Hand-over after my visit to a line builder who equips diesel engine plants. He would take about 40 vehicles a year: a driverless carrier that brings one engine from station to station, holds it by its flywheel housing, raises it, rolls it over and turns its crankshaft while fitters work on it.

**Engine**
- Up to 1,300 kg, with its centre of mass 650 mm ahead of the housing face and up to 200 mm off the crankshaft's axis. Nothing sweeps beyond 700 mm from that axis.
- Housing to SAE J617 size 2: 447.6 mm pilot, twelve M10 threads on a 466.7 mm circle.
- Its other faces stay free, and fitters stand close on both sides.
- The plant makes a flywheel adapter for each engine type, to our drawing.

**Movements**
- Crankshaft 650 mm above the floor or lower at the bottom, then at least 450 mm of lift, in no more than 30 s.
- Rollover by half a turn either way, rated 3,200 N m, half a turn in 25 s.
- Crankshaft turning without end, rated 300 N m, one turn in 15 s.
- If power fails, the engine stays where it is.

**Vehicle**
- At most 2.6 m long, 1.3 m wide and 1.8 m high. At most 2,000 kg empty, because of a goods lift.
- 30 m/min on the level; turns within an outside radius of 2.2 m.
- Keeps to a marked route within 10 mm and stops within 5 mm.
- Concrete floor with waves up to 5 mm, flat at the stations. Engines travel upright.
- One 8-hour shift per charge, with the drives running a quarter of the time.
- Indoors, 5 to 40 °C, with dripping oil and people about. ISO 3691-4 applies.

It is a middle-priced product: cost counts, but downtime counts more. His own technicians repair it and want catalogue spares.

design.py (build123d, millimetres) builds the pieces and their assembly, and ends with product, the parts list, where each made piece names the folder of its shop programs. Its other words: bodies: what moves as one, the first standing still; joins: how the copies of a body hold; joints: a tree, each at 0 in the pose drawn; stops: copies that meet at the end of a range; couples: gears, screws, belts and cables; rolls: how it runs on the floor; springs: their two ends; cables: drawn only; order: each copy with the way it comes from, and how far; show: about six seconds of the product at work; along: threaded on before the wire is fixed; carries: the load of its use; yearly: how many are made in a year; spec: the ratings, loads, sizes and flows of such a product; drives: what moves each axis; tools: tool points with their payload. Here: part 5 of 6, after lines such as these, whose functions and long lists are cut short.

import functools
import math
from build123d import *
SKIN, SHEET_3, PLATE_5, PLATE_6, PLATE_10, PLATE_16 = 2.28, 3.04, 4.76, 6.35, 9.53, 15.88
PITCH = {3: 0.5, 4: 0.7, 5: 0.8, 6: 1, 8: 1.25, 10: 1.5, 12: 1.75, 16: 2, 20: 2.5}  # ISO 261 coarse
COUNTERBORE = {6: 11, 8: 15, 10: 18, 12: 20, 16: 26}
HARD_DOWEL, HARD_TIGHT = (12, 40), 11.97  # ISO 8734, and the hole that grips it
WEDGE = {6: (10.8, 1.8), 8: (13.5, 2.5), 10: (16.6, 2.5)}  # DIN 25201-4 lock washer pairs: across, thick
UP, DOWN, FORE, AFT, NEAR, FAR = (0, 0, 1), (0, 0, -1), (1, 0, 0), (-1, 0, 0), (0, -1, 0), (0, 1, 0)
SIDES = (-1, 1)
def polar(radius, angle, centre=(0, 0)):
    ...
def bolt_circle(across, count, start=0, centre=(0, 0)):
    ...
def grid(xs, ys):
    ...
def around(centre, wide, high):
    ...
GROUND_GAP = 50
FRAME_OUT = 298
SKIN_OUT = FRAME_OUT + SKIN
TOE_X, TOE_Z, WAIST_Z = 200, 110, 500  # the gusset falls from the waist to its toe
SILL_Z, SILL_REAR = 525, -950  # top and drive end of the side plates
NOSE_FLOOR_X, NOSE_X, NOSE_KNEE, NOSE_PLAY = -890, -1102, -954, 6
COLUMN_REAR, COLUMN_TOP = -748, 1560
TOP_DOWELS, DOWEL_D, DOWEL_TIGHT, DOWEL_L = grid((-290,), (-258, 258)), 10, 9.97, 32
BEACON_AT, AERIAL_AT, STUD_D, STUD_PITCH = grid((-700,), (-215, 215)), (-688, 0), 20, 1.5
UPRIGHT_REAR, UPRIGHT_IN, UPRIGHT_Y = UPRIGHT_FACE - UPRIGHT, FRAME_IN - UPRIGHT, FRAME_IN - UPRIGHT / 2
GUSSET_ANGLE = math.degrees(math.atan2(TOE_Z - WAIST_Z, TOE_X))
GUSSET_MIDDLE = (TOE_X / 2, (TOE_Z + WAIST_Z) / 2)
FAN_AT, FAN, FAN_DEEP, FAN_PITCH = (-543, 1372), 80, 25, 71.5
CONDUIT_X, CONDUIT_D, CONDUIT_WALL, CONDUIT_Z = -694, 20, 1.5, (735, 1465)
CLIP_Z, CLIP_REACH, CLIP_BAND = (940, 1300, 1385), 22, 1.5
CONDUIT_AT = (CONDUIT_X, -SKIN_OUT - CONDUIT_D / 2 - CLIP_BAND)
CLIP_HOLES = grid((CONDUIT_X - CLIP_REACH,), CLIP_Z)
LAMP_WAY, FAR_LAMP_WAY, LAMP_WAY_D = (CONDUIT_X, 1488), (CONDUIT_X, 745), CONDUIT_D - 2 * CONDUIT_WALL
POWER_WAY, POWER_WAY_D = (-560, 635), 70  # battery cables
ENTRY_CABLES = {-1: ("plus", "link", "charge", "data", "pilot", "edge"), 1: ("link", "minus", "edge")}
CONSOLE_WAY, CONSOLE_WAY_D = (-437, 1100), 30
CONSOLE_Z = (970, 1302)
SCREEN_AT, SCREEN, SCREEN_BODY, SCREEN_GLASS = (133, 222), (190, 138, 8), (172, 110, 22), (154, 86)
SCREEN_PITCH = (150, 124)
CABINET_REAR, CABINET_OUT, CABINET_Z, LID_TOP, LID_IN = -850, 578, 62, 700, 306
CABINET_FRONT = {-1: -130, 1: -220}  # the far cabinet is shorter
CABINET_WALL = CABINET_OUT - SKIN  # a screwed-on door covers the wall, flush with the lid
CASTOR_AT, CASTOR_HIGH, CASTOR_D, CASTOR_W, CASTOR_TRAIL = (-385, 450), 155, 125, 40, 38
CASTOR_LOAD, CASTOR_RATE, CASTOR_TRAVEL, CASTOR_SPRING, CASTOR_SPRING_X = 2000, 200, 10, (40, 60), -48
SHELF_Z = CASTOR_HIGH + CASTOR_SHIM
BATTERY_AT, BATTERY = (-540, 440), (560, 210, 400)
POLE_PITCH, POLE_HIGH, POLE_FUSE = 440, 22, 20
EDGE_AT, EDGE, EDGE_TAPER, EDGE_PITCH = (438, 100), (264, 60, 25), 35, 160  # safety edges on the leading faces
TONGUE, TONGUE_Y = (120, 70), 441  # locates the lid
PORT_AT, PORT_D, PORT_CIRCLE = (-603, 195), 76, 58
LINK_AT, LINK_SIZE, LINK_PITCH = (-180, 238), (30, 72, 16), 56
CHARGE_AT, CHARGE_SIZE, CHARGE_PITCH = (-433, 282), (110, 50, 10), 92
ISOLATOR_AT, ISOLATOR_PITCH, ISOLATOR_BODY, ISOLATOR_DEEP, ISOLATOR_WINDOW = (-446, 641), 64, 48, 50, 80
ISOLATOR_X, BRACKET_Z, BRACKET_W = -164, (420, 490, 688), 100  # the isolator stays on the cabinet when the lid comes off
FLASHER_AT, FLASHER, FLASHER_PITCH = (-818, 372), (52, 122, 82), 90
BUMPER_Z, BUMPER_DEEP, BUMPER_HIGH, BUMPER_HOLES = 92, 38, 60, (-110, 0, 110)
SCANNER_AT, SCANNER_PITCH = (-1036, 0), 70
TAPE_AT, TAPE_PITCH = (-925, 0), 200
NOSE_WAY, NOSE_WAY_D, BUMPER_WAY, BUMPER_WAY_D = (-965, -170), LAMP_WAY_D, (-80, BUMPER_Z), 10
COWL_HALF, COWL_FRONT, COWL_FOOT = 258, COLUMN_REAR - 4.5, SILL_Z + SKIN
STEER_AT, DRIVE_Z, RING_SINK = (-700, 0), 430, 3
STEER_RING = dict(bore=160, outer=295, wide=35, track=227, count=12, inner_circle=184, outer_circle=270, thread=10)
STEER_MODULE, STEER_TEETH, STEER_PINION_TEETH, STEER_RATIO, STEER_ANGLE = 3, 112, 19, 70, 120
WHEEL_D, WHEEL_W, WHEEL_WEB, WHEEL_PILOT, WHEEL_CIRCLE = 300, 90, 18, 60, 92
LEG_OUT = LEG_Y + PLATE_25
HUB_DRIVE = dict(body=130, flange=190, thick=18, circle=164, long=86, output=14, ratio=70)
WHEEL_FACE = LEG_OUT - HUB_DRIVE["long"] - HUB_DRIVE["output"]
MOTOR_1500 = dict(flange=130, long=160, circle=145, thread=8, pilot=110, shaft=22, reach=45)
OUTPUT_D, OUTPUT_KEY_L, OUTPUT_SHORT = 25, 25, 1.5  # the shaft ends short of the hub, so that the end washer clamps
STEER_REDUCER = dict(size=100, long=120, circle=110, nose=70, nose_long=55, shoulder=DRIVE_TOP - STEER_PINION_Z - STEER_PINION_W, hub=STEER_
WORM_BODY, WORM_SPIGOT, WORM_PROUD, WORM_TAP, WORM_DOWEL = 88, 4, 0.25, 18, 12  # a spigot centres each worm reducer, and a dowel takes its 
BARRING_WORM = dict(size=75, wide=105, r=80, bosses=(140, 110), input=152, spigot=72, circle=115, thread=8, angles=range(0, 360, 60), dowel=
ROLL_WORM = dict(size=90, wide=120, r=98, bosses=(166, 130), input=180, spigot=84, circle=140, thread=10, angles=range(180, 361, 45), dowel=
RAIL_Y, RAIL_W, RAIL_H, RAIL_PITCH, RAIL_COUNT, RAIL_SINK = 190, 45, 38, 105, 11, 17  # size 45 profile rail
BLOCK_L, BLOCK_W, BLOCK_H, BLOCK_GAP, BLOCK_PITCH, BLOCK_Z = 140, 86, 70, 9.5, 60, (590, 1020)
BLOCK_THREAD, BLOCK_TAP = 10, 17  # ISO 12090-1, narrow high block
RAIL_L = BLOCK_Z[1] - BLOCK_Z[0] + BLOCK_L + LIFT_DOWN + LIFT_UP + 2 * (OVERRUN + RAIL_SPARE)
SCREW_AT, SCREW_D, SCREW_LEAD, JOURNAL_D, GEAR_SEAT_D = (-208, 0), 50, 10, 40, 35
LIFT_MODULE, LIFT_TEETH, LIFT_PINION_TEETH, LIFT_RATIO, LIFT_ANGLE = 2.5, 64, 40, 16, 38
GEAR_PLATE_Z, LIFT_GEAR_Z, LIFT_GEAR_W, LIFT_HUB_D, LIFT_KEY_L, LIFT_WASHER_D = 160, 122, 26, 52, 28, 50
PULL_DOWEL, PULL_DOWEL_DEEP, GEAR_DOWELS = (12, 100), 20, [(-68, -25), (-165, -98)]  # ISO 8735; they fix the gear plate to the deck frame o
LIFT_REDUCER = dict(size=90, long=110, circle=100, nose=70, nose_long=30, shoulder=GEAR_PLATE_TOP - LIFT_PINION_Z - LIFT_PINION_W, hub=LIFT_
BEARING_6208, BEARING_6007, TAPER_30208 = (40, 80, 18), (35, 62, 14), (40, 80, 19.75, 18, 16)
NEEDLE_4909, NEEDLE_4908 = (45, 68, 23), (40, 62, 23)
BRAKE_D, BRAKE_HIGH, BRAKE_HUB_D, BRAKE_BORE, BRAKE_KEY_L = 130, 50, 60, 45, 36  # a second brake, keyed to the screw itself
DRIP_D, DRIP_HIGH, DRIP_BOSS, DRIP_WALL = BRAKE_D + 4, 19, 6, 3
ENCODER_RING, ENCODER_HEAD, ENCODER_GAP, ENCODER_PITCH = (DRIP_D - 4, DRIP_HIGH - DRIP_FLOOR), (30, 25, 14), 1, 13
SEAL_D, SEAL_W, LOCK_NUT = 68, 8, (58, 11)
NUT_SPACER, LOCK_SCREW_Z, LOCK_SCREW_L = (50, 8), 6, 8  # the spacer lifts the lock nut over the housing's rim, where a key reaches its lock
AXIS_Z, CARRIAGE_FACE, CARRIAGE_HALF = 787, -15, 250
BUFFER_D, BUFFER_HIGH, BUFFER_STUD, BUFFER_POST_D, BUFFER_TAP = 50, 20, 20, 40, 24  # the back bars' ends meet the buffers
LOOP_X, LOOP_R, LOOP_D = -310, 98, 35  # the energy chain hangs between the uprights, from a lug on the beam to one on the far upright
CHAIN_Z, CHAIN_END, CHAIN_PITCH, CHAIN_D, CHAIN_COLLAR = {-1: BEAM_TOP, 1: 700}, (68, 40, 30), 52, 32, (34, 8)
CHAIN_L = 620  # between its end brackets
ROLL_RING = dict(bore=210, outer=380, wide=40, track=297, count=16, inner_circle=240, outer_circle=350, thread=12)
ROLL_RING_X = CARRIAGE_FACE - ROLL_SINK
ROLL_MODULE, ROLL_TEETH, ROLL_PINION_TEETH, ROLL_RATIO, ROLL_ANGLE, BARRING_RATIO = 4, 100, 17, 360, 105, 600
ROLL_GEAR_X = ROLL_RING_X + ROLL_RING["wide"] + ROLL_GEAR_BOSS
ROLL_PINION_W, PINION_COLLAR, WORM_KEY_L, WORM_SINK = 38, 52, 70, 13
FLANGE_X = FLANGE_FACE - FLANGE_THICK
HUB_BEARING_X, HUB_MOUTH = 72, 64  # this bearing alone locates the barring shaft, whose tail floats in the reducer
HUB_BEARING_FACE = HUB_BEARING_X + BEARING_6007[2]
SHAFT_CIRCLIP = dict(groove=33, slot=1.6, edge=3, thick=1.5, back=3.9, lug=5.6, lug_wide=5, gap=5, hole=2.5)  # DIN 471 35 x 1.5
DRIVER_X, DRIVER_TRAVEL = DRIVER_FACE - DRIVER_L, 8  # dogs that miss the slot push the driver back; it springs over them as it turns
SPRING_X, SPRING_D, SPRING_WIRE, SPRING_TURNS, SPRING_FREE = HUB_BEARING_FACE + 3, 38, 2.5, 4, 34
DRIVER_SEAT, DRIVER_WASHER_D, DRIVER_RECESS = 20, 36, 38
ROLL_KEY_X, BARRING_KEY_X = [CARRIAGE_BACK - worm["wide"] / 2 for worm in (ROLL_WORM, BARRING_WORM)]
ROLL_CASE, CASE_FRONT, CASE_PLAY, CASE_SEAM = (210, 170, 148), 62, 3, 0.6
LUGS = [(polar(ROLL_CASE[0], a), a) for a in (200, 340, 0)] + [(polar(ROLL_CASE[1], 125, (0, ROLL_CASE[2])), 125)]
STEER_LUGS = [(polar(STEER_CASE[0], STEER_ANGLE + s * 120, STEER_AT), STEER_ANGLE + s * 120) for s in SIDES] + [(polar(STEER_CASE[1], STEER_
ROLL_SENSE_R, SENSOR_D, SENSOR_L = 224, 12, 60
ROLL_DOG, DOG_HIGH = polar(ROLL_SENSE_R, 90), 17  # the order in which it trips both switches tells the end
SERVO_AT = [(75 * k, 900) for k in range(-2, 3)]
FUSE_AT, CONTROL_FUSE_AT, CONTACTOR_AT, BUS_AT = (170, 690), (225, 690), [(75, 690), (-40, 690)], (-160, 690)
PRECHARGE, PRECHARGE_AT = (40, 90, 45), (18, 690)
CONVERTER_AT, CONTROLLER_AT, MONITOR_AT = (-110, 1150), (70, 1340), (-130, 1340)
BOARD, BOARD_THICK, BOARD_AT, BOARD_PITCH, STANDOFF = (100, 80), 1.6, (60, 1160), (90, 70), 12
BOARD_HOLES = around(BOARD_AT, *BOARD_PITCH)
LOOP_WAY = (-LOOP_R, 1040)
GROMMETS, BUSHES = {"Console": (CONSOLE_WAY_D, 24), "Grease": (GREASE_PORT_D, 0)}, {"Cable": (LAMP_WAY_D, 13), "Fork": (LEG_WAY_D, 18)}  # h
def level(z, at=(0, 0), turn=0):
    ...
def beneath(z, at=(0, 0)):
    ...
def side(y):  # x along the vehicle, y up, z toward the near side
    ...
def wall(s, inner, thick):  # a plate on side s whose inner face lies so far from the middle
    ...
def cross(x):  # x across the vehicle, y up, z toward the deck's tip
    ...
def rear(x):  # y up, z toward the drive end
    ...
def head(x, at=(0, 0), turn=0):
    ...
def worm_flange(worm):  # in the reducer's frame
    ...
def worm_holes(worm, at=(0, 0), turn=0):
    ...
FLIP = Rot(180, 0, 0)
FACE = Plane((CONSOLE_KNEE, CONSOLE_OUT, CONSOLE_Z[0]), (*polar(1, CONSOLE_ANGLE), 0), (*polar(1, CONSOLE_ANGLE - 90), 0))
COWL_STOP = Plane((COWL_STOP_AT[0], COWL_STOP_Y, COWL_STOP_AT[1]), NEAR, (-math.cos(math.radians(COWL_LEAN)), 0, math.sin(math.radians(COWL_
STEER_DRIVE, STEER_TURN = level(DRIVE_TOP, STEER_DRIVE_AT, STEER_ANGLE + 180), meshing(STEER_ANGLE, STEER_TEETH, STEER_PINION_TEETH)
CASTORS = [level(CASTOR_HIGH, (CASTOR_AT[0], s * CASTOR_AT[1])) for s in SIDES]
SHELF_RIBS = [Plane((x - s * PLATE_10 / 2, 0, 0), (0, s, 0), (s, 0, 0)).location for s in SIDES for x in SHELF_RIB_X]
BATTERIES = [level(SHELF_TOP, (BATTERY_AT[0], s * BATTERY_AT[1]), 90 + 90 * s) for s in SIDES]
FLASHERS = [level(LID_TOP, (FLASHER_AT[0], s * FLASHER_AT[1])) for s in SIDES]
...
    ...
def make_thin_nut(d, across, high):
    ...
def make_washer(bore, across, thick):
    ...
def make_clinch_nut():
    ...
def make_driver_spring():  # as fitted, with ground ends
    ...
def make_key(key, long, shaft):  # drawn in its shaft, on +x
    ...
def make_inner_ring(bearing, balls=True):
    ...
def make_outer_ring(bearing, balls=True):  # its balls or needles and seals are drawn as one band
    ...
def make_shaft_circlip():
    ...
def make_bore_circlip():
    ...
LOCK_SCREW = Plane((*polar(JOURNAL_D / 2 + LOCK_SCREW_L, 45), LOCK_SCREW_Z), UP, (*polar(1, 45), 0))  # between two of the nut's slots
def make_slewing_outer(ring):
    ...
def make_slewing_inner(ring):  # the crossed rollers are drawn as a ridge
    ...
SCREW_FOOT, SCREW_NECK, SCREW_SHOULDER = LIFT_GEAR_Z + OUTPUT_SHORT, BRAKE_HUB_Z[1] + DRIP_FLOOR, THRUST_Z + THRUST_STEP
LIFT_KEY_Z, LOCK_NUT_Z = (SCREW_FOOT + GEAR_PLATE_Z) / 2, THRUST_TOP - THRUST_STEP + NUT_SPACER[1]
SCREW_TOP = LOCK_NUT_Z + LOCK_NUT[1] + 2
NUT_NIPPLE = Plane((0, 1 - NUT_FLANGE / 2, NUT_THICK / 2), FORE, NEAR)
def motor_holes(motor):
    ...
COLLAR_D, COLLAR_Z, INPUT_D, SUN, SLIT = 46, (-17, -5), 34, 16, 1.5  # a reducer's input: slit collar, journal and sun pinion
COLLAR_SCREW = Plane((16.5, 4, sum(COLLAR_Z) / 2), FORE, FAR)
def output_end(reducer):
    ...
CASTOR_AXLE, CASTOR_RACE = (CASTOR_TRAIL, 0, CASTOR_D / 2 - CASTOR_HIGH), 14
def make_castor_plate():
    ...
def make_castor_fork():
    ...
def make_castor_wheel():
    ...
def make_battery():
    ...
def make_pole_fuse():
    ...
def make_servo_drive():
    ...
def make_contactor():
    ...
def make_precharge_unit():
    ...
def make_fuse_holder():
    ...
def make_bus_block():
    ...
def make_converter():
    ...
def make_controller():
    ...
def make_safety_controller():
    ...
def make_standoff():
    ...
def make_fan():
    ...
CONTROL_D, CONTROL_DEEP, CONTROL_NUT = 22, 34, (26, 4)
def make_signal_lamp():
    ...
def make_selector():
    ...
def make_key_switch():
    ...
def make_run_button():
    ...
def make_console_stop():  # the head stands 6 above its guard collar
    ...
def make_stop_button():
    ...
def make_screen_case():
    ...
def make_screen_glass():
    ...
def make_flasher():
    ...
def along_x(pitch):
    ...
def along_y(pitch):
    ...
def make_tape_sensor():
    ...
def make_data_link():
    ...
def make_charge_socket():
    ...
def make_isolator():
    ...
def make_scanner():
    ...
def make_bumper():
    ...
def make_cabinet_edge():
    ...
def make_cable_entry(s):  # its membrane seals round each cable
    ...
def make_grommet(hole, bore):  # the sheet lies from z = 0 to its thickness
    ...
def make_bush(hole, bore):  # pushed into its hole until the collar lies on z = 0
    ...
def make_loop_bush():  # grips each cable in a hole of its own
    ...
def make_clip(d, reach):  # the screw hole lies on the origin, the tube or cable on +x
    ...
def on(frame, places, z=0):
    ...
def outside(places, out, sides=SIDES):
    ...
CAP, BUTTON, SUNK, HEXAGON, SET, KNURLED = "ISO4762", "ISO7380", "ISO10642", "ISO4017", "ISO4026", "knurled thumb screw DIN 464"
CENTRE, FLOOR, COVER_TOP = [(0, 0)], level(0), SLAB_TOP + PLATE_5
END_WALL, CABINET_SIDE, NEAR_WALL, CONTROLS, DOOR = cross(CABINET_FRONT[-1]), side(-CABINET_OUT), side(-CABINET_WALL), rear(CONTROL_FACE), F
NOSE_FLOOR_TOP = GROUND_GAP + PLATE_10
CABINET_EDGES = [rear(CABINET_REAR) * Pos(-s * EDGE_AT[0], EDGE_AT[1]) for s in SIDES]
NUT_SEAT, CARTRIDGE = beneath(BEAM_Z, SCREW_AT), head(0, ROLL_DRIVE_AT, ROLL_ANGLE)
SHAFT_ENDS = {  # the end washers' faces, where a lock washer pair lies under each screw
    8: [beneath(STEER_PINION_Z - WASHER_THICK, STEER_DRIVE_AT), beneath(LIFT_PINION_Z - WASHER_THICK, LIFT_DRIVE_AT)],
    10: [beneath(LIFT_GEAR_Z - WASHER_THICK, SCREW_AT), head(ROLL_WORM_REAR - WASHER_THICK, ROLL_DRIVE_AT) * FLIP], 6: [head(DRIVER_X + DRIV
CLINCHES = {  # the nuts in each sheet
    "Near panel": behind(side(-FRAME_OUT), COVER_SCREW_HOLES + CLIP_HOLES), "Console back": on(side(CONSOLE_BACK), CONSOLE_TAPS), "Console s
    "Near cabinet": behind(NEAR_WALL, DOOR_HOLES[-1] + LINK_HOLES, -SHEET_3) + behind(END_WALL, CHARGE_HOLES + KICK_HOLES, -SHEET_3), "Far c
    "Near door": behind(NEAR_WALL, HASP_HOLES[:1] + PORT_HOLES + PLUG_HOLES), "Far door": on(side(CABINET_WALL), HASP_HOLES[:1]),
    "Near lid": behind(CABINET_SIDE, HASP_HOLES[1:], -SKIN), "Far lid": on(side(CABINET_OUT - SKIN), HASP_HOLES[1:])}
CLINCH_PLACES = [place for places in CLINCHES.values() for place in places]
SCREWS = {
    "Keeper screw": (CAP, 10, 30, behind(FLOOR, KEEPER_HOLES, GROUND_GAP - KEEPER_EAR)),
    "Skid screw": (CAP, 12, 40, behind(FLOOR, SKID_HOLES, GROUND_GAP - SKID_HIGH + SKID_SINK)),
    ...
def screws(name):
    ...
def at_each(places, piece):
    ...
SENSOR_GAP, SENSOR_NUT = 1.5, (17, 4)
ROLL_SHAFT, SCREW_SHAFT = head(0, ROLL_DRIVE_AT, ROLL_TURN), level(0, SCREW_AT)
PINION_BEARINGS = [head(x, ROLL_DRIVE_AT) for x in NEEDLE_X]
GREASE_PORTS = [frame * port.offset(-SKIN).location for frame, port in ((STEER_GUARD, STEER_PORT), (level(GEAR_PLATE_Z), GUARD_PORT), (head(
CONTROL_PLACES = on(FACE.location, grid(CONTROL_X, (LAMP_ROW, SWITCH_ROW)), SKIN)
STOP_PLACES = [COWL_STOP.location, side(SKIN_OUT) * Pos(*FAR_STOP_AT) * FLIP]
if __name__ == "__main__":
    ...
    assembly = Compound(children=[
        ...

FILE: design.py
        ROLL_SHAFT * make_rollover_pinion(),  # Rollover pinion-1
        ROLL_SHAFT * Pos(0, 0, ROLL_KEY_X) * make_key(ROLL_WORM["key"], WORM_KEY_L, ROLL_WORM["bore"]),  # Rollover key-1
        head(BARRING_KEY_X) * make_key(BARRING_WORM["key"], WORM_KEY_L, BARRING_WORM["bore"]),  # Barring key-1
        CARTRIDGE * make_pinion_cartridge(),  # Pinion cartridge-1
        ROLL_SHAFT * make_pinion_spacer(),  # Pinion spacer-1
        PINION_BEARINGS[0] * make_outer_ring(NEEDLE_4909, balls=False),  # Pinion bearing outer ring-1
        PINION_BEARINGS[0] * make_inner_ring(NEEDLE_4909, balls=False),  # Pinion bearing inner ring-1
        PINION_BEARINGS[1] * make_outer_ring(NEEDLE_4908, balls=False),  # Tail bearing outer ring-1
        PINION_BEARINGS[1] * make_inner_ring(NEEDLE_4908, balls=False),  # Tail bearing inner ring-1
        head(HUB_BEARING_X) * make_outer_ring(BEARING_6007),  # Head bearing outer ring-1
        head(HUB_BEARING_X) * make_inner_ring(BEARING_6007),  # Head bearing inner ring-1
        head(HUB_BEARING_X - SHAFT_CIRCLIP["thick"]) * make_shaft_circlip(),  # Shaft circlip-1
        head(HUB_BEARING_FACE) * make_bore_circlip(),  # Bore circlip-1
        head(ROLL_RING_X) * make_slewing_outer(ROLL_RING),  # Rollover outer ring-1
        head(ROLL_RING_X) * make_slewing_inner(ROLL_RING),  # Rollover inner ring-1
        head(ROLL_GEAR_X) * make_rollover_gear(),  # Rollover gear-1
        head(0) * make_hub(),  # Hub-1
        head(FLANGE_X) * make_flange(),  # Flange-1
        head(0) * make_barring_shaft(),  # Barring shaft-1
        head(0) * make_barring_driver(),  # Barring driver-1
        head(SPRING_X) * make_driver_spring(),  # Driver spring-1
        head(DRIVER_X + DRIVER_SEAT) * make_driver_washer(),  # Driver washer-1
        SHAFT_ENDS[6][0] * make_washer(6.5, *WEDGE[6]),  # Driver lock washer-1
        head(FLANGE_X, ROLL_DOG) * FLIP * make_thin_nut(8, 13, 6.8),  # Dog nut-1
        head(CARRIAGE_FACE) * make_case_band(),  # Case band-1
        head(CASE_FRONT) * make_case_cover(),  # Case cover-1
        *at_each([head(CARRIAGE_FACE, place, angle) for place, angle in LUGS] + [level(DRIVE_Z - PLATE_5, place, angle) for place, angle in STEER_LUGS], make_case_lug()),  # Case lug
        rear(UPRIGHT_REAR) * make_control_plate(),  # Control plate-1
        *at_each(on(CONTROLS, SERVO_AT), make_servo_drive()),  # Servo drive
        *at_each(on(CONTROLS, CONTACTOR_AT), make_contactor()),  # Contactor
        CONTROLS * Pos(*PRECHARGE_AT) * make_precharge_unit(),  # Precharge unit-1
        CONTROLS * Pos(*FUSE_AT) * make_fuse_holder(),  # Main fuse-1
        CONTROLS * Pos(*CONTROL_FUSE_AT) * make_fuse_holder(),  # Control fuse-1
        CONTROLS * Pos(*BUS_AT) * make_bus_block(),  # Bus block-1
        CONTROLS * Pos(*CONVERTER_AT) * make_converter(),  # Converter-1
        CONTROLS * Pos(*CONTROLLER_AT) * make_controller(),  # Vehicle controller-1
        CONTROLS * Pos(*MONITOR_AT) * make_safety_controller(),  # Safety controller-1
        *at_each(on(CONTROLS, BOARD_HOLES), make_standoff()),  # Standoff
        CONTROLS * Pos(*BOARD_AT, STANDOFF) * make_relay_board(),  # Relay board-1
        wall(-1, FRAME_OUT, SKIN) * make_near_panel(),  # Near panel-1
        wall(1, FRAME_OUT, SKIN) * make_far_panel(),  # Far panel-1
        wall(-1, FRAME_OUT, SKIN) * make_middle_panel(),  # Middle panel-1
        wall(1, FRAME_OUT, SKIN) * make_far_middle_panel(),  # Far middle panel-1
        *at_each([wall(s, FRAME_OUT, SKIN) for s in SIDES], make_front_strip()),  # Front strip
        rear(COLUMN_REAR) * make_back_panel(),  # Back panel-1
        rear(COLUMN_REAR) * make_back_door(),  # Back door-1
        *at_each(CLINCH_PLACES, make_clinch_nut()),  # Clinch nut
        side(-SKIN_OUT) * make_service_cover(),  # Service cover-1
        side(-SKIN_OUT) * make_upper_cover(),  # Upper cover-1
        side(-SKIN_OUT) * make_duct_cover(),  # Duct cover-1
        side(-SKIN_OUT) * make_lower_cover(),  # Lower cover-1
        side(-SKIN_OUT) * make_foot_cover(),  # Foot cover-1
        side(-SKIN_OUT) * make_header_cover(),  # Header cover-1
        side(-SKIN_OUT) * make_vent_plate(),  # Vent plate-1
        side(-FRAME_OUT) * Pos(*FAN_AT) * FLIP * make_fan(),  # Fan-1
        level(CONDUIT_Z[0], CONDUIT_AT) * make_conduit(),  # Conduit-1
        *at_each(on(side(-SKIN_OUT), CLIP_HOLES), make_clip(CONDUIT_D, CLIP_REACH)),  # Conduit clip
        *at_each([beneath(CONDUIT_Z[0], CONDUIT_AT), level(CONDUIT_Z[1], CONDUIT_AT), *outside([LAMP_WAY], SKIN_OUT, (-1,)), *outside([FAR_LAMP_WAY], SKIN_OUT, (1,)), level(NOSE_FLOOR_TOP, NOSE_WAY)], make_bush(*BUSHES["Cable"])),  # Cable bush
        wall(-1, FRAME_OUT, SKIN) * Pos(*POWER_WAY) * make_cable_entry(-1),  # Near cable entry-1
        wall(1, FRAME_OUT, SKIN) * Pos(*POWER_WAY) * make_cable_entry(1),  # Far cable entry-1
        wall(-1, FRAME_OUT, SKIN) * Pos(*CONSOLE_WAY) * make_grommet(*GROMMETS["Console"]),  # Console grommet-1
        CONTROLS * Pos(*LOOP_WAY) * make_loop_bush(),  # Loop bush-1
        side(-FRAME_OUT) * make_near_skirt(),  # Near skirt-1
        side(FRAME_OUT) * make_far_skirt(),  # Far skirt-1
        side(-SKIN_OUT) * make_skirt_strip(),  # Skirt strip-1
        side(-SKIN_OUT) * Pos(*GUSSET_MIDDLE) * Rot(0, 0, GUSSET_ANGLE) * make_gusset_cap(),  # Near gusset cap-1
        side(SKIN_OUT) * Pos(*GUSSET_MIDDLE) * Rot(0, 0, GUSSET_ANGLE) * Rot(0, 180, 0) * make_gusset_cap(),  # Far gusset cap-1
        side(-SKIN_OUT) * make_console_back(),  # Console back-1
        level(CONSOLE_Z[0]) * make_console_shell(),  # Console shell-1
        *at_each([level(CONSOLE_Z[0]), level(CONSOLE_Z[1] - SKIN)], make_console_end()),  # Console end
        FACE.location * make_console_face(),  # Console face-1
        DOOR * Pos(*SCREEN_AT) * make_screen_case(),  # Screen case-1
        DOOR * Pos(SCREEN_AT[0], SCREEN_AT[1] + 8, SCREEN[2] - 2.5) * make_screen_glass(),  # Screen glass-1
        *at_each(CONTROL_PLACES[:3:2], make_signal_lamp()),  # Signal lamp
        CONTROL_PLACES[1] * make_selector(),  # Axis selector-1
        CONTROL_PLACES[3] * make_key_switch(),  # Key switch-1
        CONTROL_PLACES[4] * make_run_button(),  # Run button-1
        CONTROL_PLACES[5] * make_console_stop(),  # Console emergency stop-1
        *at_each(STOP_PLACES, make_stop_button()),  # Emergency stop
        *at_each([p * Pos(0, 0, -SKIN) * FLIP for p in CONTROL_PLACES + STOP_PLACES], make_thin_nut(CONTROL_D, *CONTROL_NUT)),  # Control nut
        FLOOR * make_near_cabinet(),  # Near cabinet-1
        FLOOR * make_far_cabinet(),  # Far cabinet-1
        wall(-1, CABINET_WALL, SKIN) * make_near_door(),  # Near door-1
        wall(1, CABINET_WALL, SKIN) * make_far_door(),  # Far door-1
        *at_each(CABINET_EDGES, make_cabinet_edge()),  # Cabinet edge
        wall(-1, FRAME_OUT, PLATE_6) * make_near_back(),  # Near cabinet back-1
        wall(1, FRAME_OUT, PLATE_6) * make_far_back(),  # Far cabinet back-1
        level(SHELF_Z) * make_near_shelf(),  # Near shelf-1
        level(SHELF_Z) * make_far_shelf(),  # Far shelf-1
        *at_each(SHELF_RIBS, make_shelf_rib()),  # Shelf rib
        *at_each([cross(x) * Pos(s * TONGUE_Y, WAIST_Z - 10) for s in SIDES for x in (CABINET_REAR + SHEET_3, CABINET_FRONT[s] - 2 * SHEET_3)], make_lid_tongue()),  # Lid tongue
        *at_each(CASTORS, make_castor_shim()),  # Castor shim
        *at_each(CASTORS, make_castor_plate()),  # Castor plate
        *at_each(CASTORS, make_castor_fork()),  # Castor fork
        *at_each([castor * Location(CASTOR_AXLE, (90, 0, 0)) for castor in CASTORS], make_castor_wheel()),  # Castor wheel
        *at_each(BATTERIES, make_battery()),  # Battery
        *at_each([battery * Pos(POLE_PITCH / 2, 0, BATTERY[2] + POLE_HIGH) for battery in BATTERIES], make_pole_fuse()),  # Pole fuse
        FLOOR * make_near_lid(),  # Near lid-1
        FLOOR * make_far_lid(),  # Far lid-1
        *at_each([wall(s, CABINET_OUT, SKIN) for s in SIDES], make_hasp()),  # Hasp
        *at_each(FLASHERS, make_flasher()),  # Flasher
        cross(ISOLATOR_X - PLATE_6) * make_isolator_bracket(),  # Isolator bracket-1
        cross(ISOLATOR_X) * Pos(*ISOLATOR_AT) * make_isolator(),  # Isolator-1
        END_WALL * Pos(*CHARGE_AT) * make_charge_socket(),  # Charge socket-1
        END_WALL * make_kick_plate(),  # Kick plate-1
        CABINET_SIDE * Pos(*PORT_AT) * make_port_cover(),  # Port cover-1
        CABINET_SIDE * make_plug_cover(),  # Plug cover-1
        NEAR_WALL * Pos(*LINK_AT) * make_data_link(),  # Data link-1
        level(NOSE_FLOOR_TOP, SCANNER_AT) * make_scanner(),  # Scanner-1
        beneath(GROUND_GAP, TAPE_AT) * make_tape_sensor(),  # Tape sensor-1
        FLOOR * make_nose_wall(),  # Nose wall-1
        level(SILL_Z) * make_nose_top(),  # Nose top-1
        FLOOR * make_cowl(),  # Cowl-1
        *at_each([wall(s, COWL_HALF, SKIN) for s in SIDES], make_cowl_cheek()),  # Cowl cheek
        level(BUMPER_Z) * make_bumper(),  # Bumper-1
        *screws("Keeper screw"),  # Keeper screw
        *screws("Skid screw"),  # Skid screw
        *screws("Reader screw"),  # Reader screw
        *screws("Cable clip screw"),  # Cable clip screw
        *screws("Deck screw"),  # Deck screw
        *screws("Rest pad screw"),  # Rest pad screw
        *screws("Junction screw"),  # Junction screw
        *screws("Steering ring screw"),  # Steering ring screw
        *screws("Steering reducer screw"),  # Steering reducer screw
        *screws("Steering motor screw"),  # Steering motor screw
        *screws("Steering pinion screw"),  # Steering pinion screw
        *screws("Steering gear screw"),  # Steering gear screw
        *screws("Drive plate screw"),  # Drive plate screw
        *screws("Steering case screw"),  # Steering case screw
        *screws("Fork screw"),  # Fork screw
        *screws("Wheel reducer screw"),  # Wheel reducer screw
        *screws("Traction motor screw"),  # Traction motor screw
        *screws("Wheel screw"),  # Wheel screw
        *screws("Rail screw"),  # Rail screw
        *screws("Buffer post screw"),  # Buffer post screw
        *screws("Limit switch screw"),  # Limit switch screw
        *screws("Pillar screw"),  # Pillar screw
        *screws("Brake screw"),  # Brake screw
        *screws("Encoder post screw"),  # Encoder post screw
        *screws("Encoder screw"),  # Encoder screw
        *screws("Belly screw"),  # Belly screw
        *screws("Guard screw"),  # Guard screw
        *screws("Lift reducer screw"),  # Lift reducer screw
        *screws("Lift motor screw"),  # Lift motor screw
        *screws("Lift pinion screw"),  # Lift pinion screw
        *screws("Lift gear screw"),  # Lift gear screw
        *screws("Ball nut screw"),  # Ball nut screw
        *screws("Beam screw"),  # Beam screw
        *screws("Loop lug screw"),  # Loop lug screw
        *screws("Chain screw"),  # Chain screw
        *screws("Flag screw"),  # Flag screw
        *screws("Rim edge screw"),  # Rim edge screw
        *screws("Locking screw"),  # Locking screw
        *screws("Thrust screw"),  # Thrust screw
        *screws("Top screw"),  # Top screw
        *screws("Sling bolt"),  # Sling bolt
        *screws("Hatch screw"),  # Hatch screw
        *screws("Block screw"),  # Block screw
        *screws("Collar screw"),  # Collar screw
        *screws("Top bar screw"),  # Top bar screw
        *screws("Bar cap screw"),  # Bar cap screw
        *screws("Rollover reducer screw"),  # Rollover reducer screw
        *screws("Barring reducer screw"),  # Barring reducer screw
        *screws("Rollover motor screw"),  # Rollover motor screw
        *screws("Barring motor screw"),  # Barring motor screw
        *screws("Rollover pinion screw"),  # Rollover pinion screw
        *screws("Cartridge screw"),  # Cartridge screw
        *screws("Rollover ring screw"),  # Rollover ring screw
        *screws("Hub screw"),  # Hub screw
        *screws("Flange screw"),  # Flange screw
        *screws("Rollover dog"),  # Rollover dog
        *screws("Driver screw"),  # Driver screw
        *screws("Case screw"),  # Case screw
        *screws("Control plate screw"),  # Control plate screw
        *screws("Unit screw"),  # Unit screw
        *screws("Board screw"),  # Board screw
        *screws("Panel screw"),  # Panel screw
        *screws("Skirt screw"),  # Skirt screw
        *screws("Cover screw"),  # Cover screw
        *screws("Fan screw"),  # Fan screw
        *screws("Clip screw"),  # Clip screw
        *screws("Console screw"),  # Console screw
        *screws("Console back screw"),  # Console back screw
        *screws("Screen screw"),  # Screen screw
        *screws("Face screw"),  # Face screw
        *screws("Face catch"),  # Face catch
        *screws("Cabinet screw"),  # Cabinet screw
        *screws("Castor screw"),  # Castor screw
        *screws("Battery stop"),  # Battery stop
        *screws("Door screw"),  # Door screw
        *screws("Edge screw"),  # Edge screw
        *screws("Hasp screw"),  # Hasp screw
        *screws("Port screw"),  # Port screw
        *screws("Data link screw"),  # Data link screw
        *screws("Socket screw"),  # Socket screw
        *screws("Isolator screw"),  # Isolator screw
        *screws("Flasher screw"),  # Flasher screw
        *screws("Nose screw"),  # Nose screw
        *screws("Bumper screw"),  # Bumper screw
        *screws("Scanner screw"),  # Scanner screw
        *screws("Tape sensor screw"),  # Tape sensor screw
    ])


# ---- The product
YELLOW, GREY, DARK, LIGHT, WHITE = "#d9a83a paint", "#86848e paint", "#3c3b41 paint", "#c6c8d6 paint", "#e9e9ec paint"

S355, S235, DC01, C45, ALLOY = "structural steel S355", "mild steel S235", "steel DC01", "steel C45", "alloy steel 42CrMo4"
MADE = [
    (S355, GREY, ["Deck frame", "Side plate", "Upright", "Cross tie", "Rail pad", "Drive plate", "Nose floor", "Fork top", "Fork leg", "Fork rib",
                  "Carriage plate", "Carriage web", "Near back bar", "Far back bar", "Nut beam"]),
    (S235, GREY, ["Post", "Corner post", "Ledge", "Buffer boss", "Switch plate", "Lift flag", "Loop lug", "Chain lug", "Case band", "Case cover", "Case lug", "Steering case band", "Steering case floor"]),
    (S355, WHITE, ["Top rim", "Top plate"]),
    (S235, WHITE, ["Top hatch"]),
    (S355, DARK, ["Gear plate"]),
    (DC01, DARK, ["Gear guard", "Belly cover"]),
    (S235, LIGHT, ["Root cover", "Inner cover", "Outer cover", "Roller hatch"]),
    (S235, "zinc steel", ["Keeper", "Skid", "Buffer post", "Pillar", "Encoder post", "End washer", "Lift washer", "Driver washer", "Top bar", "Bar cap", "Control plate", "Castor shim"]),
    (C45, "#8a8890 paint", ["Flange"]),
    (C45, "blackened steel", ["Hub", "Pinion cartridge", "Pinion spacer", "Nut spacer", "Drip cup"]),
    (C45, "zinc steel", ["Thrust housing", "Thrust cap"]),
    (C45, "#1f7a5a paint", ["Barring driver"]),
    (ALLOY, "oiled steel", ["Roller pin", "Steering gear", "Steering pinion", "Lift gear", "Lift pinion", "Rollover gear", "Rollover pinion", "Barring shaft"]),
    (DC01, YELLOW, ["Near panel", "Far panel", "Middle panel", "Far middle panel", "Front strip", "Back panel", "Back door", "Service cover", "Upper cover", "Duct cover", "Vent plate", "Near skirt", "Far skirt",
                    "Console back", "Console shell", "Console end", "Near cabinet", "Far cabinet", "Near door", "Far door", "Lid tongue", "Near lid", "Far lid", "Hasp", "Kick plate",
                    "Port cover", "Plug cover", "Nose wall", "Nose top", "Cowl", "Cowl cheek", "Lower cover", "Foot cover", "Header cover", "Skirt strip"]),
    (DC01, "#8f6f24 paint", ["Console face"]),
    (S235, YELLOW, ["Conduit", "Near cabinet back", "Far cabinet back", "Near shelf", "Far shelf", "Shelf rib", "Isolator bracket"]),
    (S235, "#f5c031 paint", ["Rest pad"]),
    ("FR4", "green", ["Relay board"]),
]


def tapped(places, d, z, depth, plane=Plane.XY, pitch=None, male=False):
    ends = [[tuple(plane.from_local_coords((*p, w))) for w in (z, z + depth)] for p in places]
    return [{"male": male, "d": d, "pitch": pitch or PITCH[d], "from": a, "to": b} for a, b in ends]


def bought(name, finish, grams, material="steel", threads=()):
    return {"bought": name, "finish": finish, "material": material, "grams": grams, **({"threads": threads} if threads else {})}


def motor_pieces(name, rating, grams):
    label = f"brushless servo motor 48 V {rating}, 3000 rpm, with spring brake and absolute encoder"
    return {f"{name} motor stator": bought(label, "#a9a9ae paint", 0.75 * grams, "aluminium"), f"{name} motor rotor": bought(label, "bright steel", 0.25 * grams)}


def motor_threads(motor, z, plane=Plane.XY):
    return tapped(motor_holes(motor), motor["thread"], z, -14, plane)


COLLAR_THREAD = tapped(CENTRE, 5, -COLLAR_SCREW.origin.Y - SLIT / 2, -12, COLLAR_SCREW)


def planetary_pieces(name, reducer, ratio, grams):
    label = f"planetary reducer size {reducer['size']}, {ratio}:1, with clamping hub"
    return {f"{name} reducer case": bought(label, DARK, 0.7 * grams, threads=motor_threads(reducer["motor"], reducer["long"]) + tapped(reducer_holes(reducer, (0, 0)), 8, 0, 18)),
            f"{name} reducer output": bought(label, "bright steel", 0.25 * grams, threads=tapped(CENTRE, 8, output_end(reducer), 20)),
            f"{name} reducer input": bought(label, "bright steel", 0.05 * grams, threads=COLLAR_THREAD)}


def worm_pieces(name, worm, ratio, grams):
    label = f"worm reducer size {worm['size']} with planetary first stage, {ratio}:1, hollow shaft {worm['bore']}, with spigot and clamping hub"
    threads = motor_threads(worm["motor"], 0, worm_flange(worm)) + tapped(worm_holes(worm), worm["thread"], 0, -WORM_TAP)
    return {f"{name} reducer case": bought(label, "#6f7480 paint", 0.67 * grams, "aluminium", threads),
            f"{name} worm wheel": bought(label, "bronze", 0.28 * grams, "bronze"), f"{name} worm": bought(label, "bright steel", 0.05 * grams, threads=COLLAR_THREAD)}


def bearing_pieces(name, label, grams):
    return {f"{name} bearing {ring} ring": bought(label, "ground steel", share * grams, "bearing steel") for ring, share in (("outer", 0.65), ("inner", 0.35))}


def ring_pieces(name, ring, grams):
    label = f"bolted crossed roller bearing {ring['bore']} x {ring['outer']} x {ring['wide']}, sealed"
    return {f"{name} outer ring": bought(label, "ground steel", 0.55 * grams, "bearing steel"),
            f"{name} inner ring": bought(label, "ground steel", 0.45 * grams, "bearing steel", tapped(ring_holes(ring, "inner"), ring["thread"], 0, ring["wide"]))}


WHEEL_REDUCER, DRIVE_WHEEL = "planetary wheel reducer 70:1, 350 N m, 15 kN radial, with clamping hub", "drive wheel 300 x 90, polyurethane on cast iron, 1600 kg"
GUIDE, BALL_SCREW = f"profile rail and carriage 45, {RAIL_L} long, 77 kN", "ball screw 50 x 10 with nut and safety nut, ends machined, 60 kN"
CASTOR = f"spring-loaded swivel castor, top plate 100 x 85, 125 x 40 polyurethane, 450 kg, {CASTOR_RATE} N/mm, {CASTOR_LOAD} N at a height of {CASTOR_HIGH}, {CASTOR_TRAVEL} mm travel either way"
PANEL_PC = "touch panel 7 inch, 24 V 8 W, with brass M4 inserts"
SCREW_BRAKE = f"spring-applied brake 40 N m, bore {BRAKE_BORE}, released by 24 V 25 W"
SCREW_ENCODER = f"magnetic encoder 24 V 1 W, ring {ENCODER_RING[0]} x {DRIP_D} x {ENCODER_RING[1]} with read head"
BARREL = tapped(CENTRE, CONTROL_D, 0, -14, pitch=1, male=True)
STUD = tapped(CENTRE, STUD_D, 0, -24, pitch=STUD_PITCH, male=True)
BOUGHT = {
    **motor_pieces("Small", "400 W, 1.27 N m", 1900), **motor_pieces("Lift", "750 W, 2.4 N m", 4000),
    **motor_pieces("Rollover", "1000 W, 3.2 N m", 4800), **motor_pieces("Traction", "1500 W, 4.8 N m", 9500),
    **planetary_pieces("Steering", STEER_REDUCER, STEER_RATIO, 5500), **planetary_pieces("Lift", LIFT_REDUCER, LIFT_RATIO, 4300),
    **worm_pieces("Rollover", ROLL_WORM, ROLL_RATIO, 15500), **worm_pieces("Barring", BARRING_WORM, BARRING_RATIO, 10700),
    **ring_pieces("Steering", STEER_RING, 11400), **ring_pieces("Rollover", ROLL_RING, 21300),
    "Wheel reducer case": bought(WHEEL_REDUCER, DARK, 7500, threads=motor_threads(MOTOR_1500, HUB_DRIVE["thick"])),
    "Wheel reducer output": bought(WHEEL_REDUCER, "bright steel", 3200, threads=tapped(bolt_circle(WHEEL_CIRCLE, 8), 10, WHEEL_FACE - LEG_OUT, HUB_DRIVE["output"])),
    "Wheel reducer input": bought(WHEEL_REDUCER, "bright steel", 330, threads=COLLAR_THREAD),
    "Wheel centre": bought(DRIVE_WHEEL, GREY, 11500, "cast iron"),
    "Wheel tread": bought(DRIVE_WHEEL, "#b5722a plastic", 1900, "polyurethane"),
    "Load roller": bought("load roller 90 x 60, polyurethane on steel, two sealed ball bearings, bore 25, 700 kg", "#9b9ba0 plastic", 1500, "polyurethane"),
    "Castor plate": bought(CASTOR, "zinc steel", 450), "Castor fork": bought(CASTOR, "zinc steel", 950), "Castor wheel": bought(CASTOR, "#f3cf6a plastic", 1200, "polyurethane"),
    "Rail": bought(GUIDE, "ground steel", 11600, "bearing steel"),
    "Guide block": bought(GUIDE, "ground steel", 2800, "bearing steel", tapped(around((0, 0), BLOCK_PITCH, BLOCK_PITCH), BLOCK_THREAD, BLOCK_H, -BLOCK_TAP)),
    "Ball screw": bought(BALL_SCREW, "bright steel", 20500, "bearing steel", tapped(CENTRE, JOURNAL_D, LOCK_NUT_Z - 2, SCREW_TOP - LOCK_NUT_Z + 2, pitch=1.5, male=True) + tapped(CENTRE, 10, SCREW_FOOT, 26)),
    "Ball nut": bought(BALL_SCREW, "grey steel", 2000, "bearing steel", tapped(CENTRE, 6, 0, -8, NUT_NIPPLE)), "Safety nut": bought(BALL_SCREW, "grey steel", 1300),
    "Screw brake stator": bought(SCREW_BRAKE, "blackened steel", 3200), "Screw brake rotor": bought(SCREW_BRAKE, "grey steel", 650),
    "Encoder ring": bought(SCREW_ENCODER, "blackened steel", 55), "Encoder head": bought(SCREW_ENCODER, "black plastic", 20, "PBT"),
    "Buffer": bought("polyurethane stop buffer 50 x 20 with steel face, M10 stud, 30 kN", "#3a3a3a plastic", 150, "polyurethane", tapped(CENTRE, 10, 0, -BUFFER_STUD, male=True)),
    "Grease nipple": bought("grease nipple DIN 71412 A, M6", "zinc steel", 3, threads=tapped(CENTRE, 6, 0, -5.5, male=True)),
    "Hardened pin": bought(f"hardened dowel pin {HARD_DOWEL[0]} m6 x {HARD_DOWEL[1]}, ISO 8734", "ground steel", 35),
    "Pull dowel": bought(f"hardened dowel pin with M6 pulling thread {PULL_DOWEL[0]} m6 x {PULL_DOWEL[1]}, ISO 8735", "ground steel", 86),
    "Driver spring": bought(f"compression spring, wire {SPRING_WIRE}, {SPRING_D + SPRING_WIRE} outside, {SPRING_TURNS} coils, free length {SPRING_FREE}", "bright steel", 18, "spring steel"),
    **bearing_pieces("Foot", "ball bearing 6208-2RS", 370), **bearing_pieces("Head", "ball bearing 6007-2RS", 155),
    **bearing_pieces("Pinion", "needle roller bearing NA4909-2RS, 45 x 68 x 23", 290), **bearing_pieces("Tail", "needle roller bearing NA4908-2RS, 40 x 62 x 23", 250),
    "Thrust shim": bought("shim ring DIN 988, 63 x 80 x 0.5", "bright steel", 7), "Dog nut": {"bought": "ISO4032 M8"}, "Clinch nut": {"bought": "CLINCH M5"},
    **{f"{name} lock washer": bought(f"wedge lock washer pair M{d}, DIN 25201-4", "zinc steel", grams) for name, d, grams in (("Shaft", 8, 1.5), ("Lift", 10, 2.3), ("Driver", 6, 0.7))},
    "Taper bearing cup": bought("taper roller bearing 30208, 40 x 80 x 19.75", "ground steel", 139, "bearing steel"),
    "Taper bearing cone": bought("taper roller bearing 30208, 40 x 80 x 19.75", "ground steel", 281, "bearing steel"),
    "Dowel": {"bought": f"ISO2338 {DOWEL_D}x{DOWEL_L}"},
    "Shaft circlip": bought("shaft circlip DIN 471 35 x 1.5, groove 33 x 1.6", "blackened spring steel", 4, "spring steel"),
    "Bore circlip": bought("bore circlip DIN 472 62 x 2, groove 65 x 2.15", "blackened spring steel", 12, "spring steel"),
    "Shaft seal": bought("rotary shaft seal 50 x 68 x 8, type A, nbr", "black rubber", 22, "rubber NBR"),
    "Lock nut": bought("bearing lock nut KMK 8, M40 x 1.5, with locking insert", "blackened steel", 90, threads=tapped(CENTRE, JOURNAL_D, 0, LOCK_NUT[1], pitch=1.5) + tapped(CENTRE, 6, 0, -LOCK_SCREW_L, LOCK_SCREW)),
    "Pinion key": bought(f"parallel key DIN6885 A 8 x 7 x {OUTPUT_KEY_L}", "bright steel", 10), "Lift key": bought(f"parallel key DIN6885 A 10 x 8 x {LIFT_KEY_L}", "bright steel", 16),
    "Barring key": bought(f"parallel key DIN6885 A 8 x 7 x {WORM_KEY_L}", "bright steel", 30), "Rollover key": bought(f"parallel key DIN6885 A 10 x 8 x {WORM_KEY_L}", "bright steel", 43),
    "Brake key": bought(f"parallel key DIN6885 A 14 x 9 x {BRAKE_KEY_L}", "bright steel", 33),
    "Proximity switch": bought("inductive proximity switch M12, 24 V, 4 mm, with plug", "nickel", 30, "brass", tapped(CENTRE, SENSOR_D, 0, SENSOR_L, pitch=1, male=True)),
    "Sensor nut": bought("hex lock nut M12x1", "nickel", 4, "brass", tapped(CENTRE, SENSOR_D, 0, SENSOR_NUT[1], pitch=1)),
    "Limit switch": bought("inductive limit switch, block type with slots, 24 V, 15 mm, with plug", "#f4f4f4 plastic", 160, "PBT"),
    "Tag reader": bought("RFID read head 24 V 2 W", "#8d8d94 plastic", 300, "PBT"), "Junction": bought("sensor junction block M12, 24 V", "#b04a58 plastic", 30, "PA6"),
    "Tape sensor": bought("magnetic guide tape sensor 24 V 2 W", "black plastic", 300, "ABS"),
    "Scanner": bought("safety laser scanner 24 V 5 W", "#e8c020 plastic", 1200, "aluminium", tapped(around((0, 0), SCANNER_PITCH, SCANNER_PITCH), 5, 0, 10)),
    "Bumper": bought("safety bumper with contact strip, on aluminium rail", "black plastic", 1100, "polyurethane", tapped(grid(BUMPER_HOLES, (0,)), 5, NOSE_X, -10, Plane.YZ)),
    "Rim edge": bought("pressure-sensitive safety edge 40 x 15, 500 long, on aluminium rail", "black plastic", 300, "polyurethane"),
    "Cabinet edge": bought("pressure-sensitive safety edge 60 x 25, 264 long, on aluminium rail", "black plastic", 330, "polyurethane", tapped(along_x(EDGE_PITCH), 5, 0, 10)),
    "Beacon": bought("LED beacon 24 V 2 W, M20 stud", "#f2f2f2 plastic", 120, "PC", STUD), "Aerial": bought("wireless client with dome aerial 24 V 4 W, M20 stud", "#b9b9bd plastic", 450, "ASA", STUD),
    "Sounder": bought("warning sounder 24 V 1 W, 85 dB, M20 stud", "#c9c9cd plastic", 60, "ABS", STUD),
    "Flasher": bought("LED direction lamp 24 V 3 W", "#dcaa35 plastic", 250, "PC", tapped(along_y(FLASHER_PITCH), 5, 0, 16)),
    "Battery": bought("valve-regulated gel traction battery 24 V 200 Ah in steel tray", DARK, 150000, threads=tapped([(POLE_PITCH / 2, 0)], 8, BATTERY[2] + POLE_HIGH, -14)),
    "Pole fuse": bought("battery terminal fuse 58 V 150 A, M8 stud", "#b02820 plastic", 60, "PBT", tapped(CENTRE, 8, 0, -12, male=True)),
    "Control fuse": bought("fuse holder with 10 A fuse", "#d8d8d0 plastic", 150, "PBT"),
    "Isolator": bought("battery isolator switch 48 V 200 A, sealed, ignition protected", "#c79a30 plastic", 350, "PA6"), "Charge socket": bought("charging socket 48 V 160 A, keyed, with pilot contacts", "#8b90a3 plastic", 220, "PC"),
    "Data link": bought("optical data link 24 V 1 W", "#5d5a62 plastic", 60, "PC"),
    "Servo drive": bought("servo drive 48 V, 40 A, 100 A peak, 24 V logic supply, CANopen, safe torque off, brake output with its own 24 V inlet", "black anodised aluminium", 900, "aluminium"),
    "Contactor": bought("DC contactor 48 V 150 A with mirror contact, coil 24 V 8 W", "black plastic", 600, "PBT"), "Main fuse": bought("fuse holder with 125 A fuse", "#d8d8d0 plastic", 200, "PBT"),
    "Precharge unit": bought("precharge relay with 10 ohm 100 W resistor, coil 24 V 1 W", "aluminium", 220, "aluminium"),
    "Bus block": bought("two-pole distribution block 160 A, with branch fuses", "#4a6fb0 plastic", 300, "PA6"), "Converter": bought("DC converter 48 V to 24 V, 240 W", "aluminium", 700, "aluminium"),
    "Vehicle controller": bought("vehicle controller 24 V 15 W, CANopen, with inputs and outputs", "#565a60 paint", 1300, "aluminium"),
    "Safety controller": bought("safety controller 24 V 5 W, two channels", "#e8c020 plastic", 450, "PC"),
    "Standoff": bought("hexagon standoff M3 x 12, male and female", "brass", 2, "brass", tapped(CENTRE, 3, 0, -6, male=True) + tapped(CENTRE, 3, STANDOFF, -7)),
    "Fan": bought("axial fan 80 x 80 x 25, 24 V 2 W, with threaded inserts", "black plastic", 90, "PBT", tapped(around((0, 0), FAN_PITCH, FAN_PITCH), 4, 0, FAN_DEEP)),
    **{f"{name} grommet": bought(f"{'open' if bore else 'blind'} rubber grommet for a {hole} mm hole, 2 mm panel", "black rubber", round(0.15 * hole), "rubber") | {"flexible": True}
       for name, (hole, bore) in GROMMETS.items()},
    **{f"{name} cable entry": bought(f"gas-tight rubber membrane entry for a {POWER_WAY_D} mm hole, {len(ENTRY_CABLES[s])} cables", "black rubber", 30, "rubber") | {"flexible": True}
       for name, s in (("Near", -1), ("Far", 1))},
    "Chain end": bought(f"end bracket with strain relief of a round energy chain {CHAIN_D}, {CHAIN_L} long", "black plastic", 250, "PA6", tapped(along_x(CHAIN_PITCH), 5, 0, -14)),
    **{f"{name} bush": bought(f"push-in rubber cable bush for a {hole:g} mm hole", "black rubber", round(0.15 * hole), "rubber") for name, (hole, _) in BUSHES.items()},
    "Loop bush": bought(f"split rubber cable entry for a {LOOP_D} mm hole, four cables, with strain relief", "black rubber", 12, "rubber"),
    "Cable clip": bought("P-clip 6 mm, band 14 wide, M5", "zinc steel", 8),
    "Conduit clip": bought("P-clip 20 mm, band 14 wide, M5", "#8a6a22 paint", 12),
    "Screen case": bought(PANEL_PC, "#f0a810 plastic", 500, "ABS", tapped(around((0, 0), *SCREEN_PITCH), 4, 0, 6.5)), "Screen glass": bought(PANEL_PC, "#fbc765 plastic", 60, "glass"),
    "Signal lamp": bought("signal lamp 22 mm, LED, 24 V, amber", "#e09c10 plastic", 20, "PC", BARREL), "Axis selector": bought("panel selector switch 22 mm, 3 positions, 24 V", "black plastic", 45, "PA6", BARREL),
    "Key switch": bought("panel key switch 22 mm, 2 positions, 24 V", "black plastic", 70, "PA6", BARREL), "Run button": bought("lit push button 22 mm, hold to run, 24 V, amber", "#e09c10 plastic", 35, "PA6", BARREL),
    "Emergency stop": bought("latching emergency stop mushroom switch 22 mm, 24 V, two opening contacts", "#c8201a plastic", 70, "PA6", BARREL),
    "Console emergency stop": bought("latching emergency stop switch 22 mm, red head in a yellow guard collar, 24 V, two opening contacts", "#fbbd18 plastic", 80, "PA6", BARREL),
    "Control nut": bought("hex lock nut M22x1", "black plastic", 3, "PA6", tapped(CENTRE, CONTROL_D, 0, CONTROL_NUT[1], pitch=1)),
}
PAINTED_HEADS = ("Panel screw", "Skirt screw", "Cover screw", "Fan screw", "Nose screw", "Door screw")
PIECES = {name: {"folder": name.lower().replace(" ", "_"), "material": material, "finish": finish} for material, finish, names in MADE for name in names}
PIECES |= {f"{name} gusset cap": {"folder": "gusset_cap", "material": DC01, "finish": finish} for name, finish in (("Near", YELLOW), ("Far", GREY))}
PIECES |= BOUGHT
PIECES |= {name: {"bought": f"{standard} M{d}x{long}", **({"finish": "yellow zinc steel"} if name in PAINTED_HEADS else {})} for name, (standard, d, long, _) in SCREWS.items()}
PIECES["Face catch"] = bought(f"{KNURLED} M5 x 8", "nickel", 14, threads=tapped(CENTRE, 5, 0, -8, male=True))


def named(*names):
    """Copies: a name alone is its first copy, or all of a set of screws; (name, numbers...) are those."""
    copies = []
    for name in names:
        name, *numbers = (name,) if isinstance(name, str) else name
        copies += [f"{name}-{k}" for k in numbers or range(1, len(SCREWS[name][3]) + 1 if name in SCREWS else 2)]
    return copies


def first(name, count):
    return name, *range(1, count + 1)


def put(way, travel, *names):
    return {"put": named(*names), "from": way, "travel": travel}


def along_their_axes(name, places, numbers, travel):
    """One step for each direction in which these copies go in."""
    ways = {}
    for k in numbers:
        ways.setdefault(tuple(round(v, 4) for v in Plane(places[k - 1]).z_dir), []).append(k)
    return [put(way, travel, (name, *copies)) for way, copies in ways.items()]


def drive_in(name, *numbers, beyond=2):
    _, _, long, places = SCREWS[name]
    return along_their_axes(name, places, numbers or range(1, len(places) + 1), long + beyond)


def nuts_of(sheet):
    return [k for k, owner in enumerate([name for name, places in CLINCHES.items() for _ in places], 1) if owner == sheet]


def clinched(sheet):
    return [start(sheet), *along_their_axes("Clinch nut", CLINCH_PLACES, nuts_of(sheet), 5)]


def group(name, steps, way, travel):
    return [{"group": name, "steps": steps}, {"put": ["@" + name], "from": way, "travel": travel}]


def start(*names):
    return {"put": named(*names)}


def joined(how, *pairs):
    return [[a, b, how] for one, others in pairs for a in named(one) for b in named(*others)]


def motor_on(name, stator, rotor, way):
    collar = ("Steering", "Traction", "Lift", "Rollover", "Barring").index(name) + 1
    return [put(way, 60, stator, rotor), *drive_in(name + " motor screw"), *drive_in("Collar screw", collar, beyond=100)]


def steer(path, *names):
    return {"put": named(*names), "path": path}


def plugged(k):
    return put(tuple(Plane(GREASE_PORTS[k - 1]).z_dir), 10, ("Grease grommet", k))


def cabinet_steps(s):
    name, k, out = ("Near", 1, NEAR) if s < 0 else ("Far", 2, FAR)
    two, four, six, eight = [range(count * (k - 1) + 1, count * k + 1) for count in (2, 4, 6, 8)]
    fittings = [put(NEAR, 20, "Data link"), put(FORE, 60, "Kick plate", "Charge socket", "Isolator"),
                *drive_in("Port screw", 9, 10), *drive_in("Data link screw"), *drive_in("Socket screw"), *drive_in("Isolator screw")]
    covers = [put(NEAR, 20, "Port cover", "Plug cover"), *drive_in("Port screw", *range(1, 9))]
    return [
        *group(name + " cabinet", [
            *clinched(name + " cabinet"), put((0, -s, 0), 300, name + " shelf"), put((0, -s, 0), 20, name + " cabinet back"), put(DOWN, 120, ("Shelf rib", *two)),
            put(UP, 120, ("Lid tongue", *two), *(["Isolator bracket"] if s < 0 else [])), *drive_in("Battery stop", *eight[:6]),
            put(DOWN, 120, ("Castor shim", k)), put(DOWN, 160, ("Castor plate", k), ("Castor fork", k), ("Castor wheel", k)),
            *[steer([(0, 0, -18), (0, 25 * way, 0), (0, 0, -160)], ("Castor screw", *four[j::2])) for j, way in enumerate(SIDES)],
            put(AFT, 20, ("Cabinet edge", k)), *drive_in("Edge screw", *two), *(fittings if s < 0 else [])], out, 50),
        *drive_in("Cabinet screw", *eight, beyond=300), put(out, 260, ("Battery", k)), *drive_in("Battery stop", *eight[6:]), put(UP, 20, ("Pole fuse", k)),
        *group(name + " door", [*clinched(name + " door"), *(covers if s < 0 else [])], out, 30), *drive_in("Door screw", *six),
        {"group": name + " lid", "steps": [*clinched(name + " lid"), put(UP, 20, ("Flasher", k)), *drive_in("Flasher screw", *two)]},
        {"put": [f"@{name} lid"], "path": [(0, 0, 200), (0, 320 * s, 0)]},
        put(out, 10, ("Hasp", k)), *drive_in("Hasp screw", *two)]


def lowered(name, steps):  # down through the rim, then forward into its bore
    return [{"group": name, "steps": steps}, {"put": ["@" + name], "path": [(-WORM_SPIGOT - 0.5, 0, 0), (0, 0, 950)]}]


FACE_OUT, FACE_IN, STOP_OUT, STOP_IN = tuple(FACE.z_dir), tuple(-FACE.z_dir), tuple(COWL_STOP.z_dir), tuple(-COWL_STOP.z_dir)
NEAR_SCREWS, FAR_SCREWS, BACK_SCREWS = drive_in("Panel screw")
COVERED_RAIL_SCREWS = [k for k, place in enumerate(SCREWS["Rail screw"][3], 1) if min(abs(place.position.Z - z) for z in BLOCK_Z) < BLOCK_L / 2 + COUNTERBORE[12]]
OPEN_RAIL_SCREWS = [k for k in range(1, 2 * RAIL_COUNT + 1) if k not in COVERED_RAIL_SCREWS]
ORDER = [
    # Chassis weldment. The mast is welded first and milled lying on its back; stitch welds then hold it in the frame.
    start("Deck frame"), put(NEAR, 40, ("Side plate", 1)), put(FAR, 40, ("Side plate", 2)),
    *group("mast", [start(("Upright", 1)), put(FAR, 20, first("Cross tie", 2)), put(FAR, 20, ("Upright", 2)), put(FORE, 30, first("Rail pad", 2)), put(NEAR, 20, first("Switch plate", 2), "Chain lug")], UP, 450),
    put(UP, 100, first("Ledge", 2)), put(DOWN, 20, "Nose floor"), put(UP, 30, first("Post", 6), first("Corner post", 2)), put(UP, 30, "Top rim"), put(DOWN, 20, first("Buffer boss", 2)),
    # Load rollers and what hangs under the deck
    *[step for k in range(1, 5) for step in group(f"rollers {k}", [start(("Roller pin", k)), put(NEAR, 100, ("Load roller", 2 * k - 1)), put(FAR, 100, ("Load roller", 2 * k))], DOWN, 60)],
    put(DOWN, 30, first("Keeper", 4), first("Skid", 2), "Tag reader", "Tape sensor", first("Cable clip", 3)), put(UP, 15, ("Cable bush", 5)),
    *drive_in("Cable clip screw"), *drive_in("Keeper screw"), *drive_in("Skid screw"), *drive_in("Reader screw"), *drive_in("Tape sensor screw"),
    # Steering and traction
    *group("drive plate", [start("Drive plate"), put(DOWN, 30, ("Hardened pin", 2, 3))], AFT, 560), *drive_in("Drive plate screw"),
    put(UP, 70, ("Proximity switch", 1, 2)), put(UP, 30, ("Sensor nut", 1, 2)), put(DOWN, 40, ("Sensor nut", 3, 4)),
    put(DOWN, 420, "Steering outer ring", "Steering inner ring"), *drive_in("Steering ring screw"),
    *group("steering drive", [start("Steering reducer case", "Steering reducer output", "Steering reducer input"), *motor_on("Steering", ("Small motor stator", 1), ("Small motor rotor", 1), UP),
                              put((*polar(1, STEER_TURN), 0), 15, ("Pinion key", 1))], UP, 110),
    *drive_in("Steering reducer screw"), put(DOWN, 60, "Steering pinion"), put(DOWN, 20, ("End washer", 1)), put(DOWN, 20, ("Shaft lock washer", 1)), *drive_in("Steering pinion screw"),
    *group("steering gear", [start("Steering gear"), put(UP, 30, ("Hardened pin", 1))], DOWN, 400), *drive_in("Steering gear screw"),
    *group("steering case", [start("Steering case band"), put(DOWN, 20, "Steering case floor"), put(UP, 20, ("Case lug", 5, 6, 7)), plugged(1)], DOWN, 440), *drive_in("Steering case screw"),
    *group("drive unit", [
        *group("fork", [start("Fork top"), put(DOWN, 20, "Fork leg"), put(FAR, 80, first("Fork rib", 2))], UP, 20), put(FAR, 80, "Fork bush"),
        put(FAR, 200, "Wheel reducer case", "Wheel reducer output", "Wheel reducer input"), *drive_in("Wheel reducer screw"),
        *motor_on("Traction", "Traction motor stator", "Traction motor rotor", FAR), put(NEAR, 100, "Wheel centre", "Wheel tread"), *drive_in("Wheel screw")], DOWN, 380),
    *drive_in("Fork screw"),
    # Rails and the lift's drive
    *[put(FORE, 100, ("Rail", k), ("Guide block", 2 * k - 1, 2 * k)) for k in (1, 2)], *drive_in("Rail screw", *OPEN_RAIL_SCREWS, beyond=RAIL_SINK + 2),
    *[step | {"aside": {block: (0, 0, 2 * RAIL_PITCH) for block in named(first("Guide block", 4))}} for step in drive_in("Rail screw", *COVERED_RAIL_SCREWS, beyond=RAIL_SINK + 2)],
